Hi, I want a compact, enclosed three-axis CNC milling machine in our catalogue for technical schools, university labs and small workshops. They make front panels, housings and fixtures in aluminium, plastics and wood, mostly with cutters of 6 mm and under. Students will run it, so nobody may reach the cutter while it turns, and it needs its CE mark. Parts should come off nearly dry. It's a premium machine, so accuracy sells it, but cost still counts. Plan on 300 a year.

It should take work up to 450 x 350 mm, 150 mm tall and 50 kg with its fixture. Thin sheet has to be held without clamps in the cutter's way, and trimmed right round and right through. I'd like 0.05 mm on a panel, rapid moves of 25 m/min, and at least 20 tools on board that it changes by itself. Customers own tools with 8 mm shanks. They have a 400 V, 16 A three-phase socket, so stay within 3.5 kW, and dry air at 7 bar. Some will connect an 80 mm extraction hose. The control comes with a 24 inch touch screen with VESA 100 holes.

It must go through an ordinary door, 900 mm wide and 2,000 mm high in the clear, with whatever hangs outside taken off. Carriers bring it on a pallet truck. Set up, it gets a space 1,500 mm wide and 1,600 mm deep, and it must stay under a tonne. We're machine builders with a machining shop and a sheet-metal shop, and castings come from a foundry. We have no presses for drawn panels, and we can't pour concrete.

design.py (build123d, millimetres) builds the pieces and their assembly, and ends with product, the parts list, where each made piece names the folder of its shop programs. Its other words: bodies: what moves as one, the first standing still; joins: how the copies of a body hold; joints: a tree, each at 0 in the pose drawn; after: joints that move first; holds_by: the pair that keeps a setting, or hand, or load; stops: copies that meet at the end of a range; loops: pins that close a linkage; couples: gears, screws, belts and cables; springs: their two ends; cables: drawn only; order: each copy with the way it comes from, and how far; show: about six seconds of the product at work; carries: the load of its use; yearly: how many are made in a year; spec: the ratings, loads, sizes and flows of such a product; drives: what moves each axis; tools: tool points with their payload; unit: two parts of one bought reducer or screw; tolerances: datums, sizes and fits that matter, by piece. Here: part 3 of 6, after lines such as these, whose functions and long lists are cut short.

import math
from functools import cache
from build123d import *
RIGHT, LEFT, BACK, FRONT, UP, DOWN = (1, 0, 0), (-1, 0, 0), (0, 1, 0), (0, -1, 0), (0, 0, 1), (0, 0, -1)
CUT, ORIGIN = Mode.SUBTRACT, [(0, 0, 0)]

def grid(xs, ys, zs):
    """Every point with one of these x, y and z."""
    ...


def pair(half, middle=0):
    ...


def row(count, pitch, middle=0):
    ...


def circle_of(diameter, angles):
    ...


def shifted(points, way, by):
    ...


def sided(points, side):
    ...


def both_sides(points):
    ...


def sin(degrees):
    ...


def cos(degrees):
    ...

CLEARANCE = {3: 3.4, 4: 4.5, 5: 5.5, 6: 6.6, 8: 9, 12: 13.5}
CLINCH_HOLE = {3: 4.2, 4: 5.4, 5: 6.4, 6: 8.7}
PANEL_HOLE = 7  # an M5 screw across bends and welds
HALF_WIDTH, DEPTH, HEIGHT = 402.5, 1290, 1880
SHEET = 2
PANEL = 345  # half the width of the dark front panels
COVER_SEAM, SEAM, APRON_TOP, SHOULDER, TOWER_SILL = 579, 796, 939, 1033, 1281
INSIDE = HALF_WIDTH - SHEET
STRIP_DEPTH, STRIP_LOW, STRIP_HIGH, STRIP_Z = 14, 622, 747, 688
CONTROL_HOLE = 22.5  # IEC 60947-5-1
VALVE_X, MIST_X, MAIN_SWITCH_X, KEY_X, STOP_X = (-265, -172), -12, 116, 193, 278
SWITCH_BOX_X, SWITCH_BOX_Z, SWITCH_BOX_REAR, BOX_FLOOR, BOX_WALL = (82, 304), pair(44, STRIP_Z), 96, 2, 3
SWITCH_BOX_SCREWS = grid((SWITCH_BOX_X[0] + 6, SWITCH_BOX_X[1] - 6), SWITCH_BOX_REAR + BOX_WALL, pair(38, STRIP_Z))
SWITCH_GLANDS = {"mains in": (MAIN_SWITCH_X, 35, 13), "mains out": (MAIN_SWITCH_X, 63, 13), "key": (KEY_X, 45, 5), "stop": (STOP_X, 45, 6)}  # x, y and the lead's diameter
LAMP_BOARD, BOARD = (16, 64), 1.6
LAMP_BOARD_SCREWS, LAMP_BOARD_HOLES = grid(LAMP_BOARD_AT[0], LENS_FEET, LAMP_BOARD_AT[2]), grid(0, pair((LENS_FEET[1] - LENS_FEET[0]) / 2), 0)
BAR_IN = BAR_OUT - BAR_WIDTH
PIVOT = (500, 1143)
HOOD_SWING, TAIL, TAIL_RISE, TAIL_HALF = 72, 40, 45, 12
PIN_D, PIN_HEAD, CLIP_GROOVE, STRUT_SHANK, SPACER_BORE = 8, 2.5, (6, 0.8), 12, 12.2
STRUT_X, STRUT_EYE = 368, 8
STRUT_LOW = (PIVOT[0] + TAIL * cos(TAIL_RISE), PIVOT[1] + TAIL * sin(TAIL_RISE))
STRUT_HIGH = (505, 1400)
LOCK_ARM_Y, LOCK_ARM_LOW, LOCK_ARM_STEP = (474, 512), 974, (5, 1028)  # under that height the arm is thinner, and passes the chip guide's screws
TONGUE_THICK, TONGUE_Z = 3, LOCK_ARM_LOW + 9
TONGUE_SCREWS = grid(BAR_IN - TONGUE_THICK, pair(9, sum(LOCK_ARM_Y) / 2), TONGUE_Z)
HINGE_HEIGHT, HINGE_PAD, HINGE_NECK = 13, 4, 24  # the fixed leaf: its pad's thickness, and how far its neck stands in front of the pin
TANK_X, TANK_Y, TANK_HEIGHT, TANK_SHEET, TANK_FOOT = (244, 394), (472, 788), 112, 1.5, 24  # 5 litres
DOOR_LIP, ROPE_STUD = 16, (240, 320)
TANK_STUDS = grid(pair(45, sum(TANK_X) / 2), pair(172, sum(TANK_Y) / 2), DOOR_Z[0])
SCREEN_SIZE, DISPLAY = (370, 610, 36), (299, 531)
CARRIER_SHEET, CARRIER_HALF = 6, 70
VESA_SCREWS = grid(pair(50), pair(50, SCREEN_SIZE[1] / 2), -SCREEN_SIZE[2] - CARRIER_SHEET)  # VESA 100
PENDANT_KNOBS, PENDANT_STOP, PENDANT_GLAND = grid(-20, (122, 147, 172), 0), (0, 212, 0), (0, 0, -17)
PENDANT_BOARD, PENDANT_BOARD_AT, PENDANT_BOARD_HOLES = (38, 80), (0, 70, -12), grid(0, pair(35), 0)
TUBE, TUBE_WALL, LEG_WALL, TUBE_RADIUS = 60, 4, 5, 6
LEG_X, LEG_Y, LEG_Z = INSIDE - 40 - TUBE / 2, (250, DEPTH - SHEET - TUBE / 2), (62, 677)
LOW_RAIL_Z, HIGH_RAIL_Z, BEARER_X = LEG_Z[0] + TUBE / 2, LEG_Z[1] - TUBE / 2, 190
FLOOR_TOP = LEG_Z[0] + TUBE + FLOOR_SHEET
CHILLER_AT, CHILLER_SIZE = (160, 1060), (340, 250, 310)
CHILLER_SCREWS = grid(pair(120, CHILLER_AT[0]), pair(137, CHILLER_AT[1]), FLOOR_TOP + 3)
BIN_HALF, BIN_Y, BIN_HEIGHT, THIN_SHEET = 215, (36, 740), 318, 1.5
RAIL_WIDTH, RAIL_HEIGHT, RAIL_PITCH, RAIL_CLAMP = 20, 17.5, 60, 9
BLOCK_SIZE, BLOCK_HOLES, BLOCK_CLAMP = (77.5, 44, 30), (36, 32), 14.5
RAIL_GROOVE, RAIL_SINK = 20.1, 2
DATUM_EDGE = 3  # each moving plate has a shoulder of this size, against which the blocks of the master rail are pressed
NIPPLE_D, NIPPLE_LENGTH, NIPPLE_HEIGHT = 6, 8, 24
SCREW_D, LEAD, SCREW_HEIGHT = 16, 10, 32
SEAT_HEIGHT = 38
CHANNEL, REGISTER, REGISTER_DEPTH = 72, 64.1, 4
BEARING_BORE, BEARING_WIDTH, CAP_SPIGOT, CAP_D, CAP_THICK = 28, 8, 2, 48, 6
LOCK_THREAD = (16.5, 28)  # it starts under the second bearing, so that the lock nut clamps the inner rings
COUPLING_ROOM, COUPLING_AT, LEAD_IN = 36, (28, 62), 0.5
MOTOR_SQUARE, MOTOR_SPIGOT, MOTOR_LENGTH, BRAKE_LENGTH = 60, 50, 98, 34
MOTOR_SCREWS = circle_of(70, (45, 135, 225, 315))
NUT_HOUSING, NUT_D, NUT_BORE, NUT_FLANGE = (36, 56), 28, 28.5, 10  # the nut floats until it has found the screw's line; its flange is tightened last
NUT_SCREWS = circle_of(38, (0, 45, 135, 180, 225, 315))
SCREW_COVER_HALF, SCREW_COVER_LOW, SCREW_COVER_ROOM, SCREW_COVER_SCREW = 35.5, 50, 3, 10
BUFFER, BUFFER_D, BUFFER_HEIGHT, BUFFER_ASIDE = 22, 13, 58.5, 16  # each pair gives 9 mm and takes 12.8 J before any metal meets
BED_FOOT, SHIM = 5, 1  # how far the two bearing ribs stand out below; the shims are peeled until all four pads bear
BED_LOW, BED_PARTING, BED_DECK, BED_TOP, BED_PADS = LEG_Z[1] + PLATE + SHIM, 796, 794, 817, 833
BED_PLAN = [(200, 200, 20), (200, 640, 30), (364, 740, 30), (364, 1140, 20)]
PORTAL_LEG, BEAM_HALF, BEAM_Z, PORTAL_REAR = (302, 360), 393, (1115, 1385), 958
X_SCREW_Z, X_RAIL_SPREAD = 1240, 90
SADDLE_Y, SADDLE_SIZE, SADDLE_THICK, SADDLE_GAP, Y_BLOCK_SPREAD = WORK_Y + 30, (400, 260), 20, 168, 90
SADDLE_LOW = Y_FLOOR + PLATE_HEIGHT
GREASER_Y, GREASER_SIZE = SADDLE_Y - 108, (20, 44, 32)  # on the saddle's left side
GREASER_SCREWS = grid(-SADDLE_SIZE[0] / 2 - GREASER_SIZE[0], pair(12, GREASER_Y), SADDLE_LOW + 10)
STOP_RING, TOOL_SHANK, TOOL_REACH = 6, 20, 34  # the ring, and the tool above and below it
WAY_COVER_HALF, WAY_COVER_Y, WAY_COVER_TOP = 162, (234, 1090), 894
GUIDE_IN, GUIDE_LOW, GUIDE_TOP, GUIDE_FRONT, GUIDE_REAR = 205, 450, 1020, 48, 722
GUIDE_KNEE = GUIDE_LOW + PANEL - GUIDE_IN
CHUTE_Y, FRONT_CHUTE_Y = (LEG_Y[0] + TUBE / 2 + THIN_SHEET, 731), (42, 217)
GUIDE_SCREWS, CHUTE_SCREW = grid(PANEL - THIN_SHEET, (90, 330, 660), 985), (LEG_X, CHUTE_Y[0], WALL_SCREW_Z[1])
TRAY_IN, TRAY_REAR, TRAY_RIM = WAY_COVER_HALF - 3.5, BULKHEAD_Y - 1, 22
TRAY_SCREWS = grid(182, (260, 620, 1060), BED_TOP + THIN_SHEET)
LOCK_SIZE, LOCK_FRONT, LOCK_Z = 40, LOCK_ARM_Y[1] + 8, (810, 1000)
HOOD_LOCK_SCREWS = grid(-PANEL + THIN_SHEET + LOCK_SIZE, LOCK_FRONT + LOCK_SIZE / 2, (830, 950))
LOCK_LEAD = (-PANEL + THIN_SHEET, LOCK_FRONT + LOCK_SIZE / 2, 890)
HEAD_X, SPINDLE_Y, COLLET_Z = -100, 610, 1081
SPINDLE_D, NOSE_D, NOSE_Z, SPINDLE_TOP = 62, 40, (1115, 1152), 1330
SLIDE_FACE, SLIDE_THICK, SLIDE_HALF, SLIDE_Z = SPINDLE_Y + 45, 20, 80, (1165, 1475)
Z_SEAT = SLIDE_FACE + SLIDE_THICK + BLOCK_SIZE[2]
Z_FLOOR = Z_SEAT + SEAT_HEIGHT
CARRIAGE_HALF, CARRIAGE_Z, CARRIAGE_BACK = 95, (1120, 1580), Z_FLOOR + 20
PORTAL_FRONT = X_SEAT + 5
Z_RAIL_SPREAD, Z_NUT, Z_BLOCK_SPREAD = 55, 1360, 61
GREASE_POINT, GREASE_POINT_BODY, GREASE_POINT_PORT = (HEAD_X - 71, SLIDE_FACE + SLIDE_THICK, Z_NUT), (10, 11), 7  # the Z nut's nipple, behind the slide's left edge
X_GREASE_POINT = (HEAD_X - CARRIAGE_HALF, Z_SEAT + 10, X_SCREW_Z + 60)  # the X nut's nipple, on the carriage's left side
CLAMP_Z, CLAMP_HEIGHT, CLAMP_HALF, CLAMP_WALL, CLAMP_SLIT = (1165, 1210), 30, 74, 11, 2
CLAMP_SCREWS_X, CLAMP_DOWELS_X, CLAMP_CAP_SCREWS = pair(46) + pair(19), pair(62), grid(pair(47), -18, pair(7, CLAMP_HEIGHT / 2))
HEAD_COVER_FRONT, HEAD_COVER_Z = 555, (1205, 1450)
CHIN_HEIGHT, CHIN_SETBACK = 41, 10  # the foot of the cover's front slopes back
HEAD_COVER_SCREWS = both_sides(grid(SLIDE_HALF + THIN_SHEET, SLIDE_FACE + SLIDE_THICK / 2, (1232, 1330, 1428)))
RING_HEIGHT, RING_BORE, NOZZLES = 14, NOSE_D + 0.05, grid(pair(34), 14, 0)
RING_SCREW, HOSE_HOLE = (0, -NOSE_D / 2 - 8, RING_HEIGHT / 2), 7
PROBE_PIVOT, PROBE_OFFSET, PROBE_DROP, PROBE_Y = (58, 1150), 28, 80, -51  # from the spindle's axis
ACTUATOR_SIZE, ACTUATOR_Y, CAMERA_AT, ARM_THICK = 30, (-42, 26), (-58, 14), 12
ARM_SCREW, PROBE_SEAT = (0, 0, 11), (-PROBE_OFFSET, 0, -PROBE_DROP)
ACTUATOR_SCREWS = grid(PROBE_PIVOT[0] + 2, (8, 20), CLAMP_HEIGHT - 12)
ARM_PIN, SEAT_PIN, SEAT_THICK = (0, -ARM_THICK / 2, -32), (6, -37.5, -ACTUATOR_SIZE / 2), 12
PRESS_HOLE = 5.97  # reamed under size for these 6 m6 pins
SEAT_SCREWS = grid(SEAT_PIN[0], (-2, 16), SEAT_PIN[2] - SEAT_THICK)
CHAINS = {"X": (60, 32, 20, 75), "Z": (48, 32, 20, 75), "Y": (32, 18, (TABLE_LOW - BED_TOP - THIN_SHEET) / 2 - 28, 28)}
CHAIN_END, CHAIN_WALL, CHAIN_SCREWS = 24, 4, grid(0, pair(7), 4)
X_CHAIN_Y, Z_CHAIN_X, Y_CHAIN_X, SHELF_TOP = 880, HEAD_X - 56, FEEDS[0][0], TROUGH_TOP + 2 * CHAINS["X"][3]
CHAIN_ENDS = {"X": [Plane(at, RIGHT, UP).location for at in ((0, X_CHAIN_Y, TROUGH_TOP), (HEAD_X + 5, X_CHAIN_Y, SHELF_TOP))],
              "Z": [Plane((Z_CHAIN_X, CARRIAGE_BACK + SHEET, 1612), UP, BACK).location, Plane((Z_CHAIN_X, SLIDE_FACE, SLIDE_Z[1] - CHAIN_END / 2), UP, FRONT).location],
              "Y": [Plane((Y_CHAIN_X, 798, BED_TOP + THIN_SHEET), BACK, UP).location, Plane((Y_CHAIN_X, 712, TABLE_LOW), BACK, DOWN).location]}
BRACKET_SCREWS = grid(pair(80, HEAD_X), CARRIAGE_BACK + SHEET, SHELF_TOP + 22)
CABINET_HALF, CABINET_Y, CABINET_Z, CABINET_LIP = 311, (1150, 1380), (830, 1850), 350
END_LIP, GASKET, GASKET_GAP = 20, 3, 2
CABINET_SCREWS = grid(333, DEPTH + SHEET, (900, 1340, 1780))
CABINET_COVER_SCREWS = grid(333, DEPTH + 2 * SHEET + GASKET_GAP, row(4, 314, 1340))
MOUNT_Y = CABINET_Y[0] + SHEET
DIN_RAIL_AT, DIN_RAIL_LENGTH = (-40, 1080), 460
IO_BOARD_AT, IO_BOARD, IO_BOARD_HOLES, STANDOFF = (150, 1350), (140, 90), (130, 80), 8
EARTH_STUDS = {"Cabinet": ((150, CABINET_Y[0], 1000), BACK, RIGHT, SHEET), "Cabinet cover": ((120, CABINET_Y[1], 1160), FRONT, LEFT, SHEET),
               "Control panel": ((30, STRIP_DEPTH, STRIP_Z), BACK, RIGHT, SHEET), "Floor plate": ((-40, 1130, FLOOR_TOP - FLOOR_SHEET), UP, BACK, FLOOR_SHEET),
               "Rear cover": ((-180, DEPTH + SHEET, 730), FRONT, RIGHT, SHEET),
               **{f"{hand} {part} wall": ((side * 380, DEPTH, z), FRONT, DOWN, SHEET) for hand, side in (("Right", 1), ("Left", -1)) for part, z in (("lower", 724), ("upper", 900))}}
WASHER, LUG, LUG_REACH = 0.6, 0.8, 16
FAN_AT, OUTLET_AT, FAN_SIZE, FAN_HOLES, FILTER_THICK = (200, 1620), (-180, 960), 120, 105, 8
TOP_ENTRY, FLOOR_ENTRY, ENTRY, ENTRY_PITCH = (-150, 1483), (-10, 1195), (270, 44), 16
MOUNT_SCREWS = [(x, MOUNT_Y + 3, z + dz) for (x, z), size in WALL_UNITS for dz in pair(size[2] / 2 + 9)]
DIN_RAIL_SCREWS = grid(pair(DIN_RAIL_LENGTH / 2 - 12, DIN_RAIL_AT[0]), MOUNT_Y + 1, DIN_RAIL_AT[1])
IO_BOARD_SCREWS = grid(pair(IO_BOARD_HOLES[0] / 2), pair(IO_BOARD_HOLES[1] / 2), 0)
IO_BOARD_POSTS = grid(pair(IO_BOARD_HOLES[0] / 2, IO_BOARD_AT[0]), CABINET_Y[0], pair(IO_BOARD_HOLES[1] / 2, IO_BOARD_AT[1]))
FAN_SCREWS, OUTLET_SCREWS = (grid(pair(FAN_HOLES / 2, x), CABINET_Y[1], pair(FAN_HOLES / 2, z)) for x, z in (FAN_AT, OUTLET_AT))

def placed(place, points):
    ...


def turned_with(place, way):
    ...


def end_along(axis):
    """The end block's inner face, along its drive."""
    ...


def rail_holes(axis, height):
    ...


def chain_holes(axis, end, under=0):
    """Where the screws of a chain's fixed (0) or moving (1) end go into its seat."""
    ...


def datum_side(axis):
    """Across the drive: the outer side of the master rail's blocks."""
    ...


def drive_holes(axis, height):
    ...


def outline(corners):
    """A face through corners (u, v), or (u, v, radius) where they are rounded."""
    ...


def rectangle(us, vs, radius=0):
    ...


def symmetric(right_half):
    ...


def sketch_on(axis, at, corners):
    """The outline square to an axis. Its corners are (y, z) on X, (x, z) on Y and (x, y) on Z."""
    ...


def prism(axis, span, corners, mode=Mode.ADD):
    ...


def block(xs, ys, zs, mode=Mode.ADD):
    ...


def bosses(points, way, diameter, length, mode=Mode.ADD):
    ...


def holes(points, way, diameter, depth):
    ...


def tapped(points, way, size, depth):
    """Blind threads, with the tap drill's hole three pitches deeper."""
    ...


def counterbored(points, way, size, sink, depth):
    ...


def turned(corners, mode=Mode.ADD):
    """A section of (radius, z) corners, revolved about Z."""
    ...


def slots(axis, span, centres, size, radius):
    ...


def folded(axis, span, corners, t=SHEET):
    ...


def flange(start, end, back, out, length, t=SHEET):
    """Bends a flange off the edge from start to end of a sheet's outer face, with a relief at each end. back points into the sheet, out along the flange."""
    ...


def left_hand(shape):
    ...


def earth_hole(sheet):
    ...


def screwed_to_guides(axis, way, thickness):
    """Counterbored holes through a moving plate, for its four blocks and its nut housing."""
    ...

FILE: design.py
@cache
def make_right_chip_guide():
    """Lines the side of the work area, drops past the bed, and slopes in to the bin."""
    t, under_bed, low = THIN_SHEET, LEG_Z[1] + 9, SEAM - 6
    with BuildPart() as guide:
        folded("Y", CHUTE_Y, [(PANEL, under_bed), (PANEL, GUIDE_KNEE), (GUIDE_IN, GUIDE_LOW)], t)
        prism("X", (PANEL - t, PANEL), [(CHUTE_Y[0], under_bed), (GUIDE_REAR, under_bed), (GUIDE_REAR, GUIDE_TOP, 6), (GUIDE_FRONT, GUIDE_TOP, 40), (GUIDE_FRONT, low, 6), (CHUTE_Y[0], low, 4)])
        holes(GUIDE_SCREWS, RIGHT, PANEL_HOLE, t)
    return guide.part


def make_left_chip_guide():
    with BuildPart() as guide:
        add(left_hand(make_right_chip_guide()))
        holes([(-PANEL, y, z) for _, y, z in HOOD_LOCK_SCREWS], RIGHT, PANEL_HOLE, THIN_SHEET)
        holes([LOCK_LEAD], LEFT, 18, THIN_SHEET)
    return guide.part


def chute_end(screwed):
    """Shuts an end of the chip guide's slope, round the stand's bearer."""
    top, under, beside = LEG_Z[1] - 3, LEG_Z[1] - TUBE - 4, BEARER_X + TUBE / 2 + 3
    with BuildPart() as end:
        prism("Y", pair(THIN_SHEET / 2), [(PANEL, top, 2), (PANEL, GUIDE_KNEE, 2 * THIN_SHEET), (GUIDE_IN, GUIDE_LOW, 1), (GUIDE_IN, under, 2), (beside, under, 4), (beside, top, 2)])
        if screwed:
            holes([(CHUTE_SCREW[0], -THIN_SHEET / 2, CHUTE_SCREW[2])], BACK, PANEL_HOLE, THIN_SHEET)
    return end.part


def make_front_chute_end():
    return chute_end(True)


def make_rear_chute_end():
    return chute_end(False)


def make_front_chip_guide():
    """Goes on with the slope in front of the leg."""
    with BuildPart() as guide:
        block((0, (PANEL - GUIDE_IN) / cos(45)), pair((FRONT_CHUTE_Y[1] - FRONT_CHUTE_Y[0]) / 2), (0, SHEET))
    return guide.part


def tray_plate():
    """Covers the bed's deck out to wall and bulkhead, on a bead of sealant. Its inner rim guards the Y rail, up to the saddle."""
    t, front, outer, step = THIN_SHEET, WAY_COVER_Y[0] - 26, INSIDE - 0.5, GUIDE_REAR + SHEET + 0.5
    (narrow, knee, _), (inner, far) = BED_PLAN[1], PORTAL_LEG
    prism("Z", (BED_TOP, BED_TOP + t), [(TRAY_IN, front), (narrow, front, 10), (narrow, knee, 30), (PANEL - 7, step, 10), (outer, step), (outer, TRAY_REAR), (TRAY_IN, TRAY_REAR)])
    flange((TRAY_IN, front, BED_TOP), (TRAY_IN, TRAY_REAR - 4 * t, BED_TOP), RIGHT, UP, SADDLE_LOW - 2 - BED_TOP, t)
    flange((outer, step, BED_TOP), (outer, TRAY_REAR - 4 * t, BED_TOP), LEFT, UP, TRAY_RIM, t)
    flange((TRAY_IN + 4 * t, TRAY_REAR, BED_TOP), (outer - 4 * t, TRAY_REAR, BED_TOP), FRONT, UP, TRAY_RIM, t)
    prism("Z", (BED_TOP, BED_TOP + t), rectangle((inner - 10, far + 5), (PORTAL_FRONT - 10, PORTAL_REAR + 10), 10), CUT)
    holes(TRAY_SCREWS, DOWN, PANEL_HOLE, t)


def make_right_deck_tray():
    with BuildPart() as tray:
        tray_plate()
        holes(chain_holes("Y", 0), DOWN, 6, THIN_SHEET)
    return tray.part


def make_left_deck_tray():
    with BuildPart() as tray:
        tray_plate()
    return left_hand(tray.part)


def make_bin_body():
    top = FLOOR_TOP + BIN_HEIGHT
    with BuildPart() as body:
        folded("Y", (BIN_Y[0] + THIN_SHEET, BIN_Y[1] - THIN_SHEET), [(-BIN_HALF, top), (-BIN_HALF, FLOOR_TOP), (BIN_HALF, FLOOR_TOP), (BIN_HALF, top)], THIN_SHEET)
    return body.part


def make_bin_side():
    top = FLOOR_TOP + BIN_HEIGHT
    with BuildPart() as side:
        prism("Y", (0, THIN_SHEET), rectangle(pair(BIN_HALF), (FLOOR_TOP, top), 3))
        slots("Y", (0, THIN_SHEET), [(x, top - 35) for x in pair(110)], (110, 30), 15)
    return side.part


# ---------------------------------------------------------------- Head

SPINDLE = Pos(HEAD_X, SPINDLE_Y, 0)
CLAMP_BACK = SLIDE_FACE - SPINDLE_Y


def make_carriage():
    with BuildPart() as carriage:
        block(pair(CARRIAGE_HALF, HEAD_X), (Z_SEAT - RAIL_SINK, CARRIAGE_BACK), CARRIAGE_Z)
        block(pair(CHANNEL / 2, HEAD_X), (0, Z_FLOOR - REGISTER_DEPTH), CARRIAGE_Z, CUT)
        block(pair(REGISTER / 2, HEAD_X), (0, Z_FLOOR), CARRIAGE_Z, CUT)
        for x in pair(Z_RAIL_SPREAD, HEAD_X):
            block(pair(RAIL_GROOVE / 2, x), (0, Z_SEAT), CARRIAGE_Z, CUT)
        block(pair(CARRIAGE_HALF, HEAD_X), (CARRIAGE_BACK - SCREW_COVER_ROOM, CARRIAGE_BACK), pair(SCREW_COVER_HALF + 2, X_SCREW_Z), CUT)
        block(pair(CARRIAGE_HALF, HEAD_X), (CARRIAGE_BACK, CARRIAGE_BACK + DATUM_EDGE), (X_SCREW_Z + datum_side("X"), X_SCREW_Z + datum_side("X") + DATUM_EDGE))
        screwed_to_guides("X", BACK, CARRIAGE_BACK - Z_SEAT + RAIL_SINK)
        tapped(rail_holes("Z", SEAT_HEIGHT), BACK, 5, 13)
        holes(drive_holes("Z", 0), BACK, 6, CARRIAGE_BACK - Z_FLOOR)
        tapped(shifted(BRACKET_SCREWS, FRONT, SHEET), FRONT, 5, 10)
        tapped([X_GREASE_POINT], RIGHT, 6, 11)
    return carriage.part


def make_cable_bracket():
    """On the carriage's back. Its shelf takes the X chain's moving end, its upright the Z chain's fixed end."""
    (left, right), low, rear, top = pair(CARRIAGE_HALF, HEAD_X), SHELF_TOP - SHEET, X_CHAIN_Y + 36, CHAIN_ENDS["Z"][0].position.Z + CHAIN_END / 2
    with BuildPart() as bracket:
        folded("X", (left, right), [(rear, low), (CARRIAGE_BACK, low), (CARRIAGE_BACK, top)])
        prism("Y", (CARRIAGE_BACK, CARRIAGE_BACK + SHEET), rectangle((Z_CHAIN_X + 26, right + 9), (CARRIAGE_Z[1], top + 9), 6), CUT)
        prism("Z", (low, SHELF_TOP), rectangle((CHAIN_ENDS["X"][1].position.X + CHAIN_END / 2, right + 30), (CARRIAGE_BACK + 20, rear + 30), 20), CUT)
        holes(BRACKET_SCREWS, FRONT, PANEL_HOLE, SHEET)
        holes(chain_holes("X", 1), DOWN, CLINCH_HOLE[4], SHEET)
        holes(chain_holes("Z", 0), FRONT, CLINCH_HOLE[4], SHEET)
    return bracket.part


def clamp_screws(y, xs=CLAMP_SCREWS_X):
    return [(HEAD_X + x, y, z + CLAMP_HEIGHT / 2) for z in CLAMP_Z for x in xs]


def make_slide():
    with BuildPart() as slide:
        block(pair(SLIDE_HALF, HEAD_X), (SLIDE_FACE, SLIDE_FACE + SLIDE_THICK), SLIDE_Z)
        block((HEAD_X - SLIDE_HALF, HEAD_X - datum_side("Z")), (SLIDE_FACE + SLIDE_THICK, SLIDE_FACE + SLIDE_THICK + DATUM_EDGE), SLIDE_Z)
        screwed_to_guides("Z", BACK, SLIDE_THICK)
        holes(clamp_screws(SLIDE_FACE, CLAMP_DOWELS_X), BACK, 6, SLIDE_THICK)  # dowels set both cradles in line with the shoulder
        tapped(chain_holes("Z", 1), BACK, 4, 9)
        tapped([GREASE_POINT], FRONT, 6, 11)
        counterbored(clamp_screws(SLIDE_FACE + SLIDE_THICK), FRONT, 6, 7, SLIDE_THICK)
        for side, way in ((1, LEFT), (-1, RIGHT)):
            tapped([(HEAD_X + side * SLIDE_HALF, y, z) for x, y, z in HEAD_COVER_SCREWS if x > 0], way, 5, 10)
    return slide.part


def make_spindle_cradle():
    """About the spindle's axis. The lower one carries the probe's actuator and the camera; their cables pass the upper one's holes."""
    with BuildPart() as cradle:
        block(pair(CLAMP_HALF), (CLAMP_SLIT / 2, CLAMP_BACK), (0, CLAMP_HEIGHT))
        holes([(0, 0, 0)], UP, SPINDLE_D, CLAMP_HEIGHT)
        tapped(grid(CLAMP_SCREWS_X, CLAMP_BACK, CLAMP_HEIGHT / 2), FRONT, 6, 14)
        tapped([(x, CLAMP_SLIT / 2, z) for x, _, z in CLAMP_CAP_SCREWS], BACK, 5, 13)
        holes(grid(CLAMP_DOWELS_X, CLAMP_BACK, CLAMP_HEIGHT / 2), FRONT, 6, 10)
        holes(NOZZLES, UP, HOSE_HOLE, CLAMP_HEIGHT)
        holes([(*CAMERA_AT, 0)], UP, 12, CLAMP_HEIGHT)
        counterbored([(x, y, CLAMP_HEIGHT) for x, y, _ in ACTUATOR_SCREWS], DOWN, 4, CLAMP_HEIGHT - ACTUATOR_SCREWS[0][2], CLAMP_HEIGHT)
    return cradle.part


def make_spindle_cap():
    ear, front = CLAMP_CAP_SCREWS[0][1], -SPINDLE_D / 2 - CLAMP_WALL
    with BuildPart() as cap:
        prism("Z", (0, CLAMP_HEIGHT), symmetric([(55, -CLAMP_SLIT / 2), (55, ear, 2), (35, ear, 6), (35, ear - 10, 6), (12, front, 12)]))  # the slopes clear the raised probe
        holes([(0, 0, 0)], UP, SPINDLE_D, CLAMP_HEIGHT)
        holes(CLAMP_CAP_SCREWS, BACK, CLEARANCE[5], -ear)
    return cap.part


def make_spray_ring():
    x, y, _ = NOZZLES[1]
    with BuildPart() as ring:
        prism("Z", (0, RING_HEIGHT), symmetric([(26, RING_SCREW[1], 22), (x + 7, y - 10, 12), (x + 7, y + 13, 7)]))
        holes([(0, 0, 0)], UP, RING_BORE, RING_HEIGHT)
        holes(NOZZLES, UP, 6, RING_HEIGHT)
        holes([RING_SCREW], BACK, 4, 10)
    return ring.part


def make_probe_arm():
    """About its pivot, hanging down."""
    (x, _, z), top = PROBE_SEAT, ARM_SCREW[2]
    with BuildPart() as arm:
        prism("Y", pair(ARM_THICK / 2), [(9, top, 5), (-9, top, 5), (-9, -12, 8), (x - 7, -32, 8), (x - 7, z, 1), (x + 7, z, 1), (x + 7, -50, 8), (9, -38, 8)])
        holes([(0, -ARM_THICK / 2, 0)], BACK, 6, ARM_THICK)
        holes([ARM_PIN], BACK, PRESS_HOLE, ARM_THICK)
        holes([ARM_SCREW], DOWN, 4, 10)
        tapped([PROBE_SEAT], UP, 6, 10)
    return arm.part


def make_probe_seat():
    """Under the actuator."""
    x, y, top = SEAT_PIN
    with BuildPart() as seat:
        prism("Z", (top - SEAT_THICK, top), rectangle(pair(8, x), (y - 6.5, SEAT_SCREWS[1][1] + 7), 3))
        holes([SEAT_PIN], DOWN, PRESS_HOLE, SEAT_THICK)
        holes(SEAT_SCREWS, UP, CLEARANCE[4], SEAT_THICK)
    return seat.part


def make_head_cover():
    half, rear, front, low, t = SLIDE_HALF + THIN_SHEET, SLIDE_FACE + SLIDE_THICK, HEAD_COVER_FRONT, HEAD_COVER_Z[0], THIN_SHEET
    fold = low + CHIN_HEIGHT
    with BuildPart() as cover:
        folded("Z", HEAD_COVER_Z, [(HEAD_X - half, rear), (HEAD_X - half, front), (HEAD_X + half, front), (HEAD_X + half, rear)], t)
        prism("X", pair(half, HEAD_X), [(front, low), (front + CHIN_SETBACK + t, low), (front + 3 * t, fold + 2 * t), (front, fold + 2 * t)], CUT)
        folded("X", pair(half - 3 * t, HEAD_X), [(front, fold + 4 * t), (front, fold), (front + CHIN_SETBACK, low)], t)
        holes([(HEAD_X + x, y, z) for x, y, z in HEAD_COVER_SCREWS if x > 0], LEFT, 6, 2 * half)
    return cover.part


# ---------------------------------------------------------------- Cabinet and boards


CABINET_RIM, COVER_RIM = DEPTH + SHEET, DEPTH + SHEET + GASKET_GAP
UPSIDE_DOWN = Pos(0, 0, sum(CABINET_Z)) * Rot(0, 180, 0)  # from a pan's lower end to its upper one


def cabinet_pan(floor, rim, way):
    """Floor and sides of a pan, from its floor's outer face to the rim, with a lip along each side. Its ends are welded in with closed seams."""
    inner, deep = CABINET_HALF - SHEET, floor + way[1] * SHEET
    folded("Z", CABINET_Z, [(-CABINET_LIP, rim), (-inner, rim), (-inner, deep), (inner, deep), (inner, rim), (CABINET_LIP, rim)])


def pan_end(floor, rim, way):
    """A pan's lower end, with a lip for the gasket."""
    low = CABINET_Z[0]
    with BuildPart() as end:
        folded("X", pair(CABINET_HALF - SHEET), [(floor + way[1] * SHEET, low), (rim, low), (rim, low + END_LIP)])
        fillet(end.edges().filter_by(Axis.Z).group_by(Axis.Y)[0 if way == BACK else -1], SHEET + 0.2)
    return end.part


def make_cabinet():
    with BuildPart() as cabinet:
        cabinet_pan(CABINET_Y[0], CABINET_RIM, BACK)
        holes([(side * x, DEPTH, z) for x, _, z in CABINET_SCREWS + CABINET_COVER_SCREWS for side in (1, -1)], BACK, PANEL_HOLE, SHEET)
        holes([(x, CABINET_Y[0], z) for x, _, z in MOUNT_SCREWS + DIN_RAIL_SCREWS], BACK, CLINCH_HOLE[5], SHEET)
        holes(IO_BOARD_POSTS, BACK, CLINCH_HOLE[3], SHEET)
        earth_hole("Cabinet")
        slots("Y", (CABINET_Y[0], MOUNT_Y), [TOP_ENTRY], ENTRY, 12)
    return cabinet.part


def make_cabinet_top():
    return pan_end(CABINET_Y[0], CABINET_RIM, BACK)


def make_cabinet_floor():
    with BuildPart() as floor:
        add(make_cabinet_top())
        slots("Z", (CABINET_Z[0], CABINET_Z[0] + SHEET), [FLOOR_ENTRY], ENTRY, 12)
    return floor.part


def make_cabinet_cover():
    with BuildPart() as cover:
        cabinet_pan(CABINET_Y[1], COVER_RIM, FRONT)
        holes(both_sides(CABINET_COVER_SCREWS), FRONT, PANEL_HOLE, SHEET)
        holes(shifted(both_sides(CABINET_SCREWS), BACK, GASKET_GAP), BACK, 13, SHEET)
        holes(FAN_SCREWS, FRONT, CLEARANCE[4], SHEET)
        holes(OUTLET_SCREWS, FRONT, CLINCH_HOLE[4], SHEET)
        slots("Y", (CABINET_Y[1] - SHEET, CABINET_Y[1]), [(x, z) for x, middle in (FAN_AT, OUTLET_AT) for z in row(9, 12, middle)], (92, 8), 4)  # behind the filters
        earth_hole("Cabinet cover")
    return cover.part


def make_cover_end():
    return pan_end(CABINET_Y[1], COVER_RIM, FRONT)


def bare_board(size, screws):
    with BuildPart() as board:
        prism("Z", (0, BOARD), rectangle(pair(size[0] / 2), pair(size[1] / 2), 2))
        holes(screws, UP, 3.2, BOARD)
    return board.part

def make_io_board():
    return bare_board(IO_BOARD, IO_BOARD_SCREWS)


def make_lamp_board():
    return bare_board(LAMP_BOARD, LAMP_BOARD_HOLES)


def make_pendant_board():
    return bare_board(PENDANT_BOARD, PENDANT_BOARD_HOLES)


# ---------------------------------------------------------------- Bought parts, to their catalogue sizes


def round_part(corners):
    with BuildPart() as part:
        turned(corners)
    return part.part


def ring(bore, outside, span):
    return round_part(rectangle((bore / 2, outside / 2), span))


def hexagon(across_flats):
    return circle_of(across_flats / cos(30), range(0, 360, 60))


def socket_screw(size, length, head):
    key = {3: 2.5, 4: 3, 5: 4, 6: 5, 8: 6, 12: 10}[size]
    with BuildPart() as screw:
        turned([(0, -length), (size / 2 - 0.5, -length), (size / 2, 0.5 - length), (size / 2, 0), *head, (0, head[-1][1])])
        prism("Z", (head[-1][1] * 0.45, head[-1][1]), hexagon(key if head[-1][1] == size else key * 0.8), CUT)
    return screw.part


@cache
def cap_screw(size, length):
    r = {3: 5.5, 4: 7, 5: 8.5, 6: 10, 8: 13, 12: 18}[size] / 2
    return socket_screw(size, length, [(r, 0), (r, 0.9 * size), (r - 0.1 * size, size)])


@cache
def button_screw(size, length):
    r = {4: 7.6, 5: 9.5, 6: 10.5}[size] / 2
    return socket_screw(size, length, [(r, 0), (r, 0.08 * size), (0.85 * r, 0.28 * size), (0.5 * r, 0.55 * size)])


def hex_nut(size, across_flats, height):
    with BuildPart() as nut:
        prism("Z", (0, height), hexagon(across_flats))
        holes(ORIGIN, UP, size, height)
    return nut.part


def clinch_nut(size, outside, height):
    return round_part([(size / 2, -0.9), (CLINCH_HOLE[size] / 2, -0.9), (CLINCH_HOLE[size] / 2, 0), (outside / 2, 0), (outside / 2, height), (size / 2, height)])


def plain_pin(diameter, span):
    return round_part([(0, span[0]), (diameter / 2 - 0.4, span[0]), (diameter / 2, span[0] + 0.4), (diameter / 2, span[1] - 0.4), (diameter / 2 - 0.4, span[1]), (0, span[1])])


def ring_lug():
    with BuildPart() as lug:
        prism("Z", (0, LUG), [(-5, -5, 4.9), (4, -5, 4), (8, -2), (10, -2), (10, 2), (8, 2), (4, 5, 4), (-5, 5, 4.9)])
        bosses([(8, 0, 2.8)], RIGHT, 5.4, LUG_REACH - 8)
        holes(ORIGIN, UP, 5.3, LUG)
    return lug.part


def tapping_screw():
    return round_part([(0, -9.5), (0.3, -9.5), (1.45, -7.2), (1.45, 0), (2.75, 0), (2.75, 1.4), (1.8, 2.4), (0, 2.4)])


def e_clip():
    with BuildPart() as clip:
        add(ring(6, 12, (0, 0.7)))
        block((0, 7), pair(2.6), (0, 0.7), CUT)
    return clip.part


def rail_section(play=0):
    half = RAIL_WIDTH / 2 + play
    return symmetric([(half, -play), (half, 8 + play), (half - 2.5, 10 + play), (half - 2.5, 12 - play), (half, 14 - play), (half, RAIL_HEIGHT + play)])


def profile_rail(count):
    with BuildPart() as rail:
        prism("X", pair(count * RAIL_PITCH / 2 - 10), rail_section())
        holes(grid(row(count, RAIL_PITCH), 0, RAIL_HEIGHT), DOWN, 9.5, RAIL_HEIGHT - RAIL_CLAMP)
        holes(grid(row(count, RAIL_PITCH), 0, 0), UP, 6, RAIL_HEIGHT)
    return rail.part


BLOCK_THREADS = grid(pair(BLOCK_HOLES[0] / 2), pair(BLOCK_HOLES[1] / 2), BLOCK_SIZE[2])


def guide_block():
    length, width, height = BLOCK_SIZE
    with BuildPart() as part:
        block(pair(25.25), pair(width / 2), (4.6, height))
        prism("X", pair(length / 2), symmetric([(width / 2 - 1, 4.6), (width / 2 - 1, height - 4), (width / 2 - 4, height - 1)]))  # ball returns and wipers
        prism("X", pair(length / 2), rail_section(0.05), CUT)
        bosses([(length / 2, 0, NIPPLE_HEIGHT)], RIGHT, NIPPLE_D, NIPPLE_LENGTH)
        holes(BLOCK_THREADS, DOWN, 5, 7)
    return part.part


def ball_screw(axis):
    """Along Z from the drive housing's face, with its ends as ground to order."""
    end = end_along(axis)
    return round_part([(0, end - 14), (4.5, end - 14), (5, end - 13.5), (5, end - 4), (7, end - 4), (7, end - 2), (SCREW_D / 2, end - 1), (SCREW_D / 2, CAP_SPIGOT),
                       (6, CAP_SPIGOT), (6, LOCK_THREAD[1]), (5, LOCK_THREAD[1]), (5, 39.5), (4.5, 40), (0, 40)])


NUT_NIPPLE = [(-r * sin(22.5), r * cos(22.5), -NUT_FLANGE / 2) for r in (23, 23 + NIPPLE_LENGTH)]


def ball_nut():
    with BuildPart() as nut:
        turned([(8.05, -NUT_FLANGE), (24, -NUT_FLANGE), (24, 0), (NUT_D / 2, 0), (NUT_D / 2, 37), (8.05, 37)])
        block(pair(20), pair(25), (-NUT_FLANGE, 37), Mode.INTERSECT)
        bosses(NUT_NIPPLE[:1], (*NUT_NIPPLE[0][:2], 0), NIPPLE_D, NIPPLE_LENGTH)
        holes([(w, v, 0) for v, w in NUT_SCREWS], DOWN, CLEARANCE[5], NUT_FLANGE)
    return nut.part


def coupling():
    length = COUPLING_AT[1] - COUPLING_AT[0]
    with BuildPart() as part:
        turned([(5, 0), (15, 0), (15, 11), (14, 11), (14, 23), (15, 23), (15, length), (7, length), (7, 13), (5, 13)])
        for span in ((0, 10), (length - 10, length)):
            block((-15, 0), pair(0.5), span, CUT)  # the clamping slits
    return part.part


def servo_stator(length):
    """Along Z from its flange; the plugs stand toward -X."""
    half = MOTOR_SQUARE / 2
    with BuildPart() as motor:
        prism("Z", (0, length), rectangle(pair(half), pair(half), 4))
        for x, y in MOTOR_SCREWS:
            prism("Z", (7, length), rectangle(pair(6, x * 1.04), pair(6, y * 1.04), 3), CUT)
        bosses(ORIGIN, DOWN, MOTOR_SPIGOT - 0.04, 3)
        block((-half - 14, -half), pair(18), (length - 24, length - 2))
        holes([(x, y, 0) for x, y in MOTOR_SCREWS], UP, CLEARANCE[5], 7)
        holes([(0, 0, -3)], UP, 14.1, 73)
        holes([(0, 0, 12)], UP, 31, 46)
    return motor.part


def servo_rotor():
    return round_part([(0, -30), (7, -30), (7, 13), (15, 13), (15, 57), (7, 57), (7, 69), (0, 69)])


def buffer():
    return round_part([(0, -6), (2, -6), (2, 0), (BUFFER_D / 2, 0), (BUFFER_D / 2 - 1, BUFFER - 0.2), (0, BUFFER - 0.2)])


def bed_shim():
    with BuildPart() as shim:
        prism("Z", (0, SHIM), rectangle(pair(24), pair(24), 6))
        holes(ORIGIN, UP, 15, SHIM)
    return shim.part


ROTOR_Z = (NOSE_Z[1] + 20, NOSE_Z[1] + 110)
SPINDLE_PORTS = circle_of(42, (-150, -90, -30, 30))  # water in, collet air, water out, sealing air


def spindle_housing():
    r, low = SPINDLE_D / 2, NOSE_Z[0]
    with BuildPart() as housing:
        turned([(10.05, low), (NOSE_D / 2 - 1, low), (NOSE_D / 2, low + 1), (NOSE_D / 2, NOSE_Z[1]), (r - 2, NOSE_Z[1]), (r, NOSE_Z[1] + 2), (r, SPINDLE_TOP), (0, SPINDLE_TOP),
                (0, SPINDLE_TOP - 29), (10.05, SPINDLE_TOP - 29), (10.05, ROTOR_Z[1] + 1), (16, ROTOR_Z[1] + 1), (16, ROTOR_Z[0] - 1), (10.05, ROTOR_Z[0] - 1)])
        bosses([(0, 10, SPINDLE_TOP)], UP, 22, 20)
        bosses([(x, y, SPINDLE_TOP) for x, y in SPINDLE_PORTS], UP, 11, 14)
    return housing.part


def spindle_shaft():
    (low, high), top, grip = ROTOR_Z, SPINDLE_TOP - 30, TOOL_SHANK + 4
    with BuildPart() as shaft:
        turned([(4, COLLET_Z), (7, COLLET_Z), (10, COLLET_Z + 8), (10, low), (15, low), (15, high), (10, high), (10, top), (0, top), (0, COLLET_Z + grip), (4, COLLET_Z + grip)])
        for angle in (0, 120, 240):
            extrude(Pos(0, 0, COLLET_Z) * Rot(0, 0, angle) * outline(rectangle((0, 11), pair(0.4))), amount=grip, dir=UP, mode=CUT)  # the collet's slits
    return shaft.part


def cutter():
    """From the underside of its stop ring."""
    top = STOP_RING + TOOL_SHANK
    return round_part([(0, -TOOL_REACH), (3, -TOOL_REACH), (3, -16), (4, -14), (4, 0), (7.5, 0), (7.5, STOP_RING), (4, STOP_RING), (4, top - 1), (3, top), (0, top)])


def nozzle():
    """Screwed in from below, and aimed along -X at the tool."""
    with BuildPart() as part:
        turned([(0, -9), (4.5, -9), (4.5, 0), (3, 0), (3, RING_HEIGHT), (0, RING_HEIGHT)])
        with Locations(Plane((0, 0, -6), z_dir=(-sin(22), 0, -cos(22)))):
            Cone(3, 1.2, 26, align=(Align.CENTER, Align.CENTER, Align.MIN))
    return part.part


def plug(diameter, head, stem):
    """Rubber, with a bead that snaps under the tank's lid. head and stem: the outlines above and below."""
    r = diameter / 2
    return round_part([*stem, (r - 1, -10), (r + 0.7, -TANK_SHEET - 1), (r + 0.7, -TANK_SHEET), (r, -TANK_SHEET), (r, 0), *head, (0, head[-1][1])])


ACTUATOR_THREADS = [(x - PROBE_PIVOT[0], y, ACTUATOR_SIZE / 2) for x, y, _ in ACTUATOR_SCREWS]
SEAT_THREADS = shifted(SEAT_SCREWS, UP, SEAT_THICK)


def actuator_case():
    with BuildPart() as case:
        prism("Y", ACTUATOR_Y, rectangle(pair(ACTUATOR_SIZE / 2), pair(ACTUATOR_SIZE / 2), 3))
        holes([(0, ACTUATOR_Y[0], 0)], BACK, 6.1, 40)
        holes([(0, ACTUATOR_Y[0] + 8, 0)], BACK, 21, 24)
        holes(ACTUATOR_THREADS, DOWN, 4, 9)
        holes(SEAT_THREADS, UP, 4, 9)
    return case.part


def actuator_shaft():
    with BuildPart() as shaft:
        bosses([(0, PROBE_Y - ARM_THICK / 2, 0)], BACK, 5.98, ACTUATOR_Y[0] + 39 - PROBE_Y + ARM_THICK / 2)
        bosses([(0, ACTUATOR_Y[0] + 8.1, 0)], BACK, 20, 23.8)
        block(pair(3), pair(ARM_THICK / 2, PROBE_Y), (2.5, 3), CUT)
    return shaft.part


def probe():
    return round_part([(0, -67), (1.5, -66), (1.5, -64), (0.9, -63), (0.9, -48), (3, -47), (6.5, -40), (6.5, -28), (10, -26), (10, 0), (3, 0), (3, 8), (0, 8)])


def threaded_body(thread, length, body):
    """A part with a male thread toward -Z, and the given outline above its shoulder."""
    return round_part([(0, -length), (thread / 2, -length), (thread / 2, 0), *body, (0, body[-1][1])])


def push_in_elbow():
    with BuildPart() as elbow:
        add(threaded_body(8, 7, [(7, 0), (7, 5), (6, 5), (6, 18)]))
        bosses([(0, 0, 12)], BACK, 10, 18)
        holes([(0, 0, -7)], UP, 5, 21)
        holes([(0, 0, 12)], BACK, 4, 18)
    return elbow.part


def valve_lever():
    with BuildPart() as lever:
        add(threaded_body(22, 16, [(20, 0), (20, 5), (15, 9), (15, 24)]))
        prism("Z", (14, 28), [(-15, -9, 7), (58, -6, 5), (58, 6, 5), (-15, 9, 7)])
        prism("Z", (20, 28), rectangle((14, 52), pair(3), 2.5), CUT)
        holes([(0, 0, 28)], DOWN, 11, 4)
    return lever.part


def main_switch_knob():
    with BuildPart() as knob:
        add(threaded_body(22, 16, [(27, 0), (27, 10), (24, 16)]))
        prism("Z", (10, 32), [(-26, -7, 4), (24, -7, 4), (36, 0, 2), (24, 7, 4), (-26, 7, 4)])
    return knob.part


def key_switch():
    with BuildPart() as switch:
        add(threaded_body(22, 16, [(15, 0), (15, 5), (13, 8)]))
        holes([(0, 0, 8)], DOWN, 18, 3)
        block(pair(1), pair(4), (-4, 8), CUT)
    return switch.part


def behind_panel(size):
    """A switch's or valve's body. It screws onto the head, and clamps panel and fascia."""
    with BuildPart() as body:
        prism("Z", (-size[2], 0), rectangle(pair(size[0] / 2), pair(size[1] / 2), 3))
        holes(ORIGIN, DOWN, 22, 15)
    return body.part


def switch_box():
    """Its floor is clamped to the panel by the three switches in it; their leads leave below, through glands."""
    (left, right), (low, top), front, wall = SWITCH_BOX_X, SWITCH_BOX_Z, STRIP_DEPTH + SHEET, BOX_WALL
    corners = shifted(SWITCH_BOX_SCREWS, FRONT, wall)
    with BuildPart() as box:
        prism("Y", (front, SWITCH_BOX_REAR), rectangle(SWITCH_BOX_X, SWITCH_BOX_Z, 6))
        prism("Y", (front + BOX_FLOOR, SWITCH_BOX_REAR), rectangle((left + wall, right - wall), (low + wall, top - wall), 3), CUT)
        bosses(corners, FRONT, 10, SWITCH_BOX_REAR - front)
        holes(corners, FRONT, 4, 12)
        holes(grid((MAIN_SWITCH_X, KEY_X, STOP_X), front, STRIP_Z), BACK, CONTROL_HOLE, BOX_FLOOR)
        for x, y, d in SWITCH_GLANDS.values():
            bosses([(x, y, low)], DOWN, d + 10, 16)
            holes([(x, y, low + wall)], DOWN, d, 16 + wall)
    return box.part


def switch_box_lid():
    with BuildPart() as lid:
        prism("Y", (SWITCH_BOX_REAR, SWITCH_BOX_REAR + BOX_WALL), rectangle(SWITCH_BOX_X, SWITCH_BOX_Z, 6))
        holes(SWITCH_BOX_SCREWS, FRONT, CLEARANCE[4], BOX_WALL)
    return lid.part


def chain_end(axis):
    """An energy chain's end bracket. The leads are tied to its floor."""
    width, height, middle, _ = CHAINS[axis]
    with BuildPart() as end:
        block(pair(CHAIN_END / 2), pair(width / 2), (0, middle + height / 2))
        block(pair(CHAIN_END / 2), pair(width / 2 - CHAIN_WALL), (CHAIN_WALL, middle + height / 2), CUT)
        holes(CHAIN_SCREWS, DOWN, CLEARANCE[4], CHAIN_WALL)
    return end.part


def grease_distributor():
    (thick, length, height), side = GREASER_SIZE, -SADDLE_SIZE[0] / 2
    with BuildPart() as unit:
        block((side - thick, side), pair(length / 2, GREASER_Y), (SADDLE_LOW, SADDLE_LOW + height))
        bosses([(side - thick, GREASER_Y, SADDLE_LOW + height - 9)], LEFT, NIPPLE_D, 2 * NIPPLE_LENGTH)
        holes(GREASER_SCREWS, RIGHT, CLEARANCE[5], thick)
    return unit.part


def grease_point():
    """Its tube comes in from -X, and its nipple points toward +X."""
    diameter, height = GREASE_POINT_BODY
    with BuildPart() as point:
        add(threaded_body(6, 9, [(diameter / 2, 0), (diameter / 2, height)]))
        bosses([(0, 0, GREASE_POINT_PORT)], RIGHT, NIPPLE_D, diameter + NIPPLE_LENGTH)
    return point.part


def keypad():
    with BuildPart() as pad:
        prism("Z", (0, 1), symmetric([(18, 40, 3), (25, 100, 30), (35, 128, 20), (35, 188, 3)]))
        for x, y, _ in grid((6, 24), row(4, 19, 144), 0) + grid(row(3, 16), (78, 95), 0) + grid(pair(8), 52, 0):
            prism("Z", (1, 2), rectangle(pair(5.5, x), pair(5.5, y), 1.5))
        holes(PENDANT_KNOBS, UP, 20, 1)
    return pad.part


def screen_case():
    width, height, depth = SCREEN_SIZE
    with BuildPart() as case:
        prism("Z", (-12, 0), rectangle(pair(width / 2), (0, height), 10))
        loft([sketch_on("Z", -12, rectangle(pair(width / 2 - 6), (6, height - 6), 10)), sketch_on("Z", -depth, rectangle(pair(width / 2 - 40), (40, height - 40), 10))])
        block(pair(DISPLAY[0] / 2 + 1.5), pair(DISPLAY[1] / 2 + 1.5, height / 2), (-3, 0), CUT)
        holes(shifted(VESA_SCREWS, UP, CARRIER_SHEET), UP, 4, 9)
    return case.part


def screen_panel():
    with BuildPart() as panel:
        block(pair(DISPLAY[0] / 2), pair(DISPLAY[1] / 2, SCREEN_SIZE[1] / 2), (-3, 0))
    return panel.part


def clamp_lever():
    """Its screw's tip is the origin; the handle hangs toward +X."""
    with BuildPart() as lever:
        turned([(0, 0), (3.4, 0), (4, 0.6), (4, 20), (8, 20), (9, 42), (0, 42)])
        prism("Y", pair(5), [(0, 30), (76, 38, 3), (76, 47, 3), (0, 42)])
    return lever.part


def swung(point, angle):
    """A point of the hood, as (y, z), with the hood opened by that angle."""
    y, z = point[0] - PIVOT[0], point[1] - PIVOT[1]
    return PIVOT[0] + y * cos(angle) + z * sin(angle), PIVOT[1] - y * sin(angle) + z * cos(angle)


STRUT_LEAN = math.degrees(math.atan2(STRUT_LOW[0] - STRUT_HIGH[0], STRUT_HIGH[1] - STRUT_LOW[1]))
STRUT_SHUT = math.dist(STRUT_HIGH, STRUT_LOW)
STRUT_STROKE = math.dist(STRUT_HIGH, swung(STRUT_LOW, HOOD_SWING)) - STRUT_SHUT


def strut_eye(z):
    bosses([(-STRUT_EYE / 2, 0, z)], RIGHT, 16, STRUT_EYE)
    holes([(-STRUT_EYE / 2, 0, z)], RIGHT, PIN_D + 0.05, STRUT_EYE)


def strut_tube():
    with BuildPart() as part:
        turned([(0, -6), (3.5, -6), (3.5, -14), (7.5, -14), (7.5, -165), (3.05, -165), (3.05, -150), (6, -150), (6, -24), (0, -24)])
        strut_eye(0)
    return part.part


def strut_rod():
    piston = STRUT_STROKE - 150
    with BuildPart() as part:
        turned([(0, 6 - STRUT_SHUT), (3, 6 - STRUT_SHUT), (3, piston), (5.95, piston), (5.95, piston + 10), (0, piston + 10)])
        strut_eye(-STRUT_SHUT)
    return part.part


def hinge_fixed():
    """About its pin; the leaf is welded inside the wall."""
    with BuildPart() as leaf:
        prism("Z", (0, HINGE_HEIGHT), [(0, 3), (-20, 3, 4), (-20, -HINGE_NECK, 4), (8 - HINGE_PAD, -HINGE_NECK), (8 - HINGE_PAD, -52), (8, -52), (8, -18), (-14, -18), (-14, -3), (0, -3)])
        bosses(ORIGIN, UP, 12, HINGE_HEIGHT)
        bosses(ORIGIN, UP, 6, 28)
        bosses([(0, 0, 27.1)], UP, 10, 1.5)
    return leaf.part


def hinge_moving():
    with BuildPart() as leaf:
        bosses([(0, 0, 13.05)], UP, 12, 14)
        block((3, 8), (0, 22), (13.05, 27.05))
        holes(ORIGIN, UP, 6.1, 28)
    return leaf.part


def hood_lock():
    xs = (-PANEL + THIN_SHEET, HOOD_LOCK_SCREWS[0][0])
    with BuildPart() as lock:
        prism("X", xs, rectangle((LOCK_FRONT, LOCK_FRONT + LOCK_SIZE), LOCK_Z, 3))
        block(pair(2.5, -BAR_IN + TONGUE_THICK / 2), (LOCK_FRONT, LOCK_FRONT + 32), (TONGUE_Z - 18, TONGUE_Z + 10), CUT)  # takes the tongue on its arc
        holes(HOOD_LOCK_SCREWS, LEFT, CLEARANCE[5], LOCK_SIZE)
    return lock.part


def lock_tongue():
    with BuildPart() as tongue:
        prism("X", (-BAR_IN, TONGUE_THICK - BAR_IN), rectangle((LOCK_ARM_Y[0] + 2, LOCK_FRONT + 28), pair(7, TONGUE_Z), 3))
        holes([(-BAR_IN, LOCK_FRONT + 20, TONGUE_Z)], RIGHT, 8, TONGUE_THICK)
        holes(sided(TONGUE_SCREWS, -1), LEFT, CLEARANCE[5], TONGUE_THICK)
    return tongue.part


def wall_unit(size):
    """A cabinet unit on the plane y = 0, with a lug above and below, cooling ribs and a row of terminals."""
    width, depth, height = size
    with BuildPart() as unit:
        block(pair(width / 2), (0, depth - 8), pair(height / 2))
        block(pair(min(width / 2, 25)), (0, 3), pair(height / 2 + 16))
        block(pair(width / 2 - 6), (0, depth), (-height / 2, -height / 2 + 50))
        for x in row(int(width / 12), 12):
            block(pair(2.5, x), (6, depth / 3), (height / 2 - 4, height / 2), CUT)
        holes(grid(0, 0, pair(height / 2 + 9)), BACK, CLEARANCE[5], 3)
    return unit.part


def din_rail():
    with BuildPart() as rail:  # EN 60715, 35 x 7.5
        prism("X", pair(DIN_RAIL_LENGTH / 2), [(y, z) for z, y in symmetric([(13.5, 0), (13.5, 6.5), (17.5, 6.5), (17.5, 7.5), (12.5, 7.5), (12.5, 1)])])
        holes(grid(pair(DIN_RAIL_LENGTH / 2 - 12), 0, 0), BACK, 6.2, 1)
    return rail.part


def rail_unit(width, depth, height):
    """It clips over the top-hat rail's lips."""
    with BuildPart() as unit:
        prism("X", pair(width / 2), [(y, z) for z, y in symmetric([(17.5, 7.5), (17.5, 6.5), (16.9, 6.5), (17.5, 3), (height / 2, 3), (height / 2, depth * 0.7), (height / 4, depth * 0.7), (height / 4, depth)])])
    return unit.part


RAIL_UNITS = {"Breaker": (-218, (54, 75, 90)), "Contactor": (-160, (45, 90, 80)), "Power supply": (-92, (64, 125, 124)), "Safety relay": (-30, (45, 115, 100)),
              "Terminal block": (45, (100, 50, 62)), "Standstill monitor": (110, (23, 115, 100)), "Fuse module": (145, (42, 115, 90))}


def cabinet_fan():
    with BuildPart() as fan:
        prism("Z", (0, 25), rectangle(pair(FAN_SIZE / 2), pair(FAN_SIZE / 2), 6))
        holes(ORIGIN, UP, FAN_SIZE - 6, 25)
        bosses(ORIGIN, UP, 44, 25)
        for angle in (0, 60, 120):
            extrude(Rot(0, 0, angle) * outline(rectangle(pair(58), pair(3))), amount=4)
        holes(grid(pair(FAN_HOLES / 2), pair(FAN_HOLES / 2), 0), UP, 4, 25)
    return fan.part


def air_filter():
    """A louvred frame; its mat is not drawn"""
    with BuildPart() as frame:
        prism("Z", (0, FILTER_THICK), rectangle(pair(FAN_SIZE / 2 + 2), pair(FAN_SIZE / 2 + 2), 6))
        slots("Z", (0, FILTER_THICK), [(0, y) for y in row(9, 12)], (92, 8), 2)
        corners = grid(pair(FAN_HOLES / 2), pair(FAN_HOLES / 2), FILTER_THICK)
        holes(corners, DOWN, 8, FILTER_THICK / 2)
        holes(corners, DOWN, CLEARANCE[4], FILTER_THICK)
    return frame.part


def cabinet_gasket():
    low, top = CABINET_Z
    with BuildPart() as gasket:
        prism("Y", (CABINET_RIM, CABINET_RIM + GASKET), rectangle(pair(CABINET_LIP), CABINET_Z))
        prism("Y", (CABINET_RIM, CABINET_RIM + GASKET), rectangle(pair(CABINET_HALF + SHEET), (low + END_LIP, top - END_LIP)), CUT)
        holes(both_sides(CABINET_SCREWS), BACK, 13, GASKET)
        holes([(x, CABINET_RIM, z) for x, _, z in both_sides(CABINET_COVER_SCREWS)], BACK, PANEL_HOLE, GASKET)
    return gasket.part


def entry_plate(place, size, sheet):
    """It snaps into an opening of that size, in sheet that lies from z = 0 to its thickness. It is closed but for a tight hole round each lead."""
    edge, plane = lambda more: rectangle(pair(size[0] / 2 + more), pair(size[1] / 2 + more), 12 + more), Plane(place)
    with BuildPart() as part:
        prism("Z", (0, sheet), edge(0))
        prism("Z", (-2, 0), edge(0.7))
        prism("Z", (sheet, sheet + 2), edge(4))
        for lead in CABLES:
            points = [plane.to_local_coords(Vector(point)) for _, point, _ in lead["through"]]
            for a, b in zip(points, points[1:]):
                if a.Z * b.Z < 0 and abs(a.X) < size[0] / 2 and abs(a.Y) < size[1] / 2:
                    holes([(a.X, a.Y, -2)], UP, lead["d"], sheet + 4)
    return part.part


def floor_unit(size, lugs):
    """A unit on a base plate, with holes at its lugs."""
    xs, ys = max(size[0] / 2, lugs[-1][0] + 9), max(size[1] / 2, lugs[-1][1] + 9)
    prism("Z", (0, 3), rectangle(pair(xs), pair(ys), 4))
    prism("Z", (0, size[2]), rectangle(pair(size[0] / 2), pair(size[1] / 2), 3))
    holes(lugs, UP, 6.5, 3)


def chiller():
    with BuildPart() as unit:
        floor_unit(CHILLER_SIZE, [(x - CHILLER_AT[0], y - CHILLER_AT[1], 0) for x, y, _ in CHILLER_SCREWS])
        slots("X", (CHILLER_SIZE[0] / 2 - 4, CHILLER_SIZE[0] / 2), [(0, z) for z in row(10, 26, 160)], (210, 14), 2)
        bosses(grid((-100, -70), 90, CHILLER_SIZE[2]), UP, 16, 16)
    return unit.part


def air_unit():
    with BuildPart() as unit:
        floor_unit((96, 56, 120), grid(pair(62), 0, 0))
        bosses(grid(pair(24), 0, 120), UP, 38, 40)
        bosses([(-24, -28, 90)], FRONT, 40, 16)
    return unit.part


def valve_block():
    with BuildPart() as unit:
        floor_unit((100, 90, 28), grid(pair(62), 0, 0))
        for x in row(5, 19):
            block(pair(8, x), pair(42), (28, 62))
    return unit.part


def ejector():
    with BuildPart() as unit:
        floor_unit((96, 44, 50), grid(pair(62), 0, 0))
        bosses([(24, 22, 26)], BACK, 30, 60)
    return unit.part


def coolant_pump():
    with BuildPart() as unit:
        floor_unit((100, 70, 80), grid(pair(62), 0, 0))
        bosses([(-10, -35, 40)], FRONT, 44, 24)
    return unit.part


def vacuum_switch():
    with BuildPart() as unit:
        floor_unit((96, 36, 30), grid(pair(62), 0, 0))
        for x in pair(24):
            block(pair(6, x), pair(15), (30, 60))
    return unit.part


def door_catch():
    with BuildPart() as catch:
        floor_unit((24, 30, 26), grid(0, pair(24), 0))
    return catch.part


def gland(thread, outside, height):
    with BuildPart() as part:
        turned([(thread / 3, -8), (thread / 2, -8), (thread / 2, 0), (outside / 2, 0), (outside / 2, height - 6), (thread / 2, height), (thread / 3, height)])
    return part.part


# ---------------------------------------------------------------- Where the small parts sit, and the order of assembly

SEATS, BODIES, JOINS = {}, {"frame": []}, []
MOVING = {"Y": "table", "X": "carriage", "Z": "slide"}
FIXED = {"Y": "frame", "X": "frame", "Z": "carriage"}
NUT_CARRIERS = {"Y": "Nut housing-1", "X": "Nut bridge-1", "Z": "Nut housing-2"}
HANDS = (("Right", 1, RIGHT, LEFT), ("Left", -1, LEFT, RIGHT))  # name, side, outward, inward


def numbered(name, numbers):
    return [f"{name}-{n}" for n in numbers]


def put(copies, way, travel, body=None, **more):
    """One step of the order. way: where the copies come from."""
    copies = [c if c.startswith("@") or c[-1].isdigit() and "-" in c else f"{c}-1" for c in ([copies] if isinstance(copies, str) else copies)]
    if body:
        BODIES.setdefault(body, []).extend(copies)
    return {"put": copies, **({"from": list(way), "travel": travel} if way else {}), **more}


def first(copies, body=None):
    return put(copies, None, 0, body)


def built_aside(name, steps, way, travel, **more):
    return [{"group": name, "steps": steps}, put(f"@{name}", way, travel, **more)]


def seated(kind, places):
    known = SEATS.setdefault(kind, [])
    known += places
    return numbered(kind, range(len(known) - len(places) + 1, len(known) + 1))


def by_way_of(copies, *moves, body=None):
    """A step of several straight moves, from the copies' place outward."""
    return put(copies, None, 0, body, path=[list(move) for move in moves])


def drive_in(kind, points, way, body=None, pressed_into=None, via=()):
    """Screws, nuts or pins at these points, going in along way. via: the further moves that lead out of the machine."""
    copies = seated(kind, [Plane(p, z_dir=-Vector(way)).location for p in points])
    JOINS.extend([c, pressed_into, "press"] for c in copies if pressed_into)
    travel = 8 + int(kind.partition("x")[2]) if kind[-1].isdigit() and "x" in kind else 16
    return by_way_of(copies, Vector(way) * -travel, *via, body=body) if via else put(copies, tuple(-Vector(way)), travel, body)


def clinch(size, points, way, sheet, body=None):
    return drive_in(f"Clinch nut M{size}", points, way, body, f"{sheet}-1")


def join(kind, *pairs):
    JOINS.extend([*[c if c[-1].isdigit() else f"{c}-1" for c in copies], kind] for copies in pairs)


def on_earth_stud(sheet, height):
    point, way, toward, thickness = EARTH_STUDS[sheet]
    return Plane(point, toward, way).location * Pos(0, 0, thickness + height)


def stud_steps(sheet, face, thickness, stack):
    """A stud pressed in from behind this face, the stack of (kind, thickness) on it, and a nut."""
    stud, way, height = seated("Clinch stud M5x12", [face * Pos(0, 0, -thickness)]), turned_with(face, UP), 0
    join("press", (*stud, sheet))
    steps = [put(stud, tuple(-Vector(way)), 20)]
    for kind, thick in [*stack, ("Nut M5", 0)]:
        steps.append(put(seated(kind, [face * Pos(0, 0, height)]), way, 16))
        height += thick
    return steps


def earth_steps(sheet):
    return stud_steps(sheet, on_earth_stud(sheet, 0), EARTH_STUDS[sheet][-1], [("Toothed lock washer", WASHER), ("Earth lug", LUG)])


ROPE_EYES = [Pos(*ROPE_STUD, FLOOR_TOP), Pos(TANK_STUDS[0]) * Pos(0, 0, SHEET + TANK_SHEET) * Rot(0, 0, -90)]


def on_screw(u):
    """A part whose Z runs along a drive's screw."""
    return Pos(u, 0, SCREW_HEIGHT) * Rot(0, 90, 0)


def chain_end_steps(axis, end, screw="Button screw M4x10"):
    """A chain's fixed (0) or moving (1) end bracket."""
    place, body = CHAIN_ENDS[axis][end], (FIXED, MOVING)[end][axis]
    return [put(f"{axis} chain end-{end + 1}", turned_with(place, UP), 10, body), drive_in(screw, placed(place, CHAIN_SCREWS), turned_with(place, DOWN), body)]
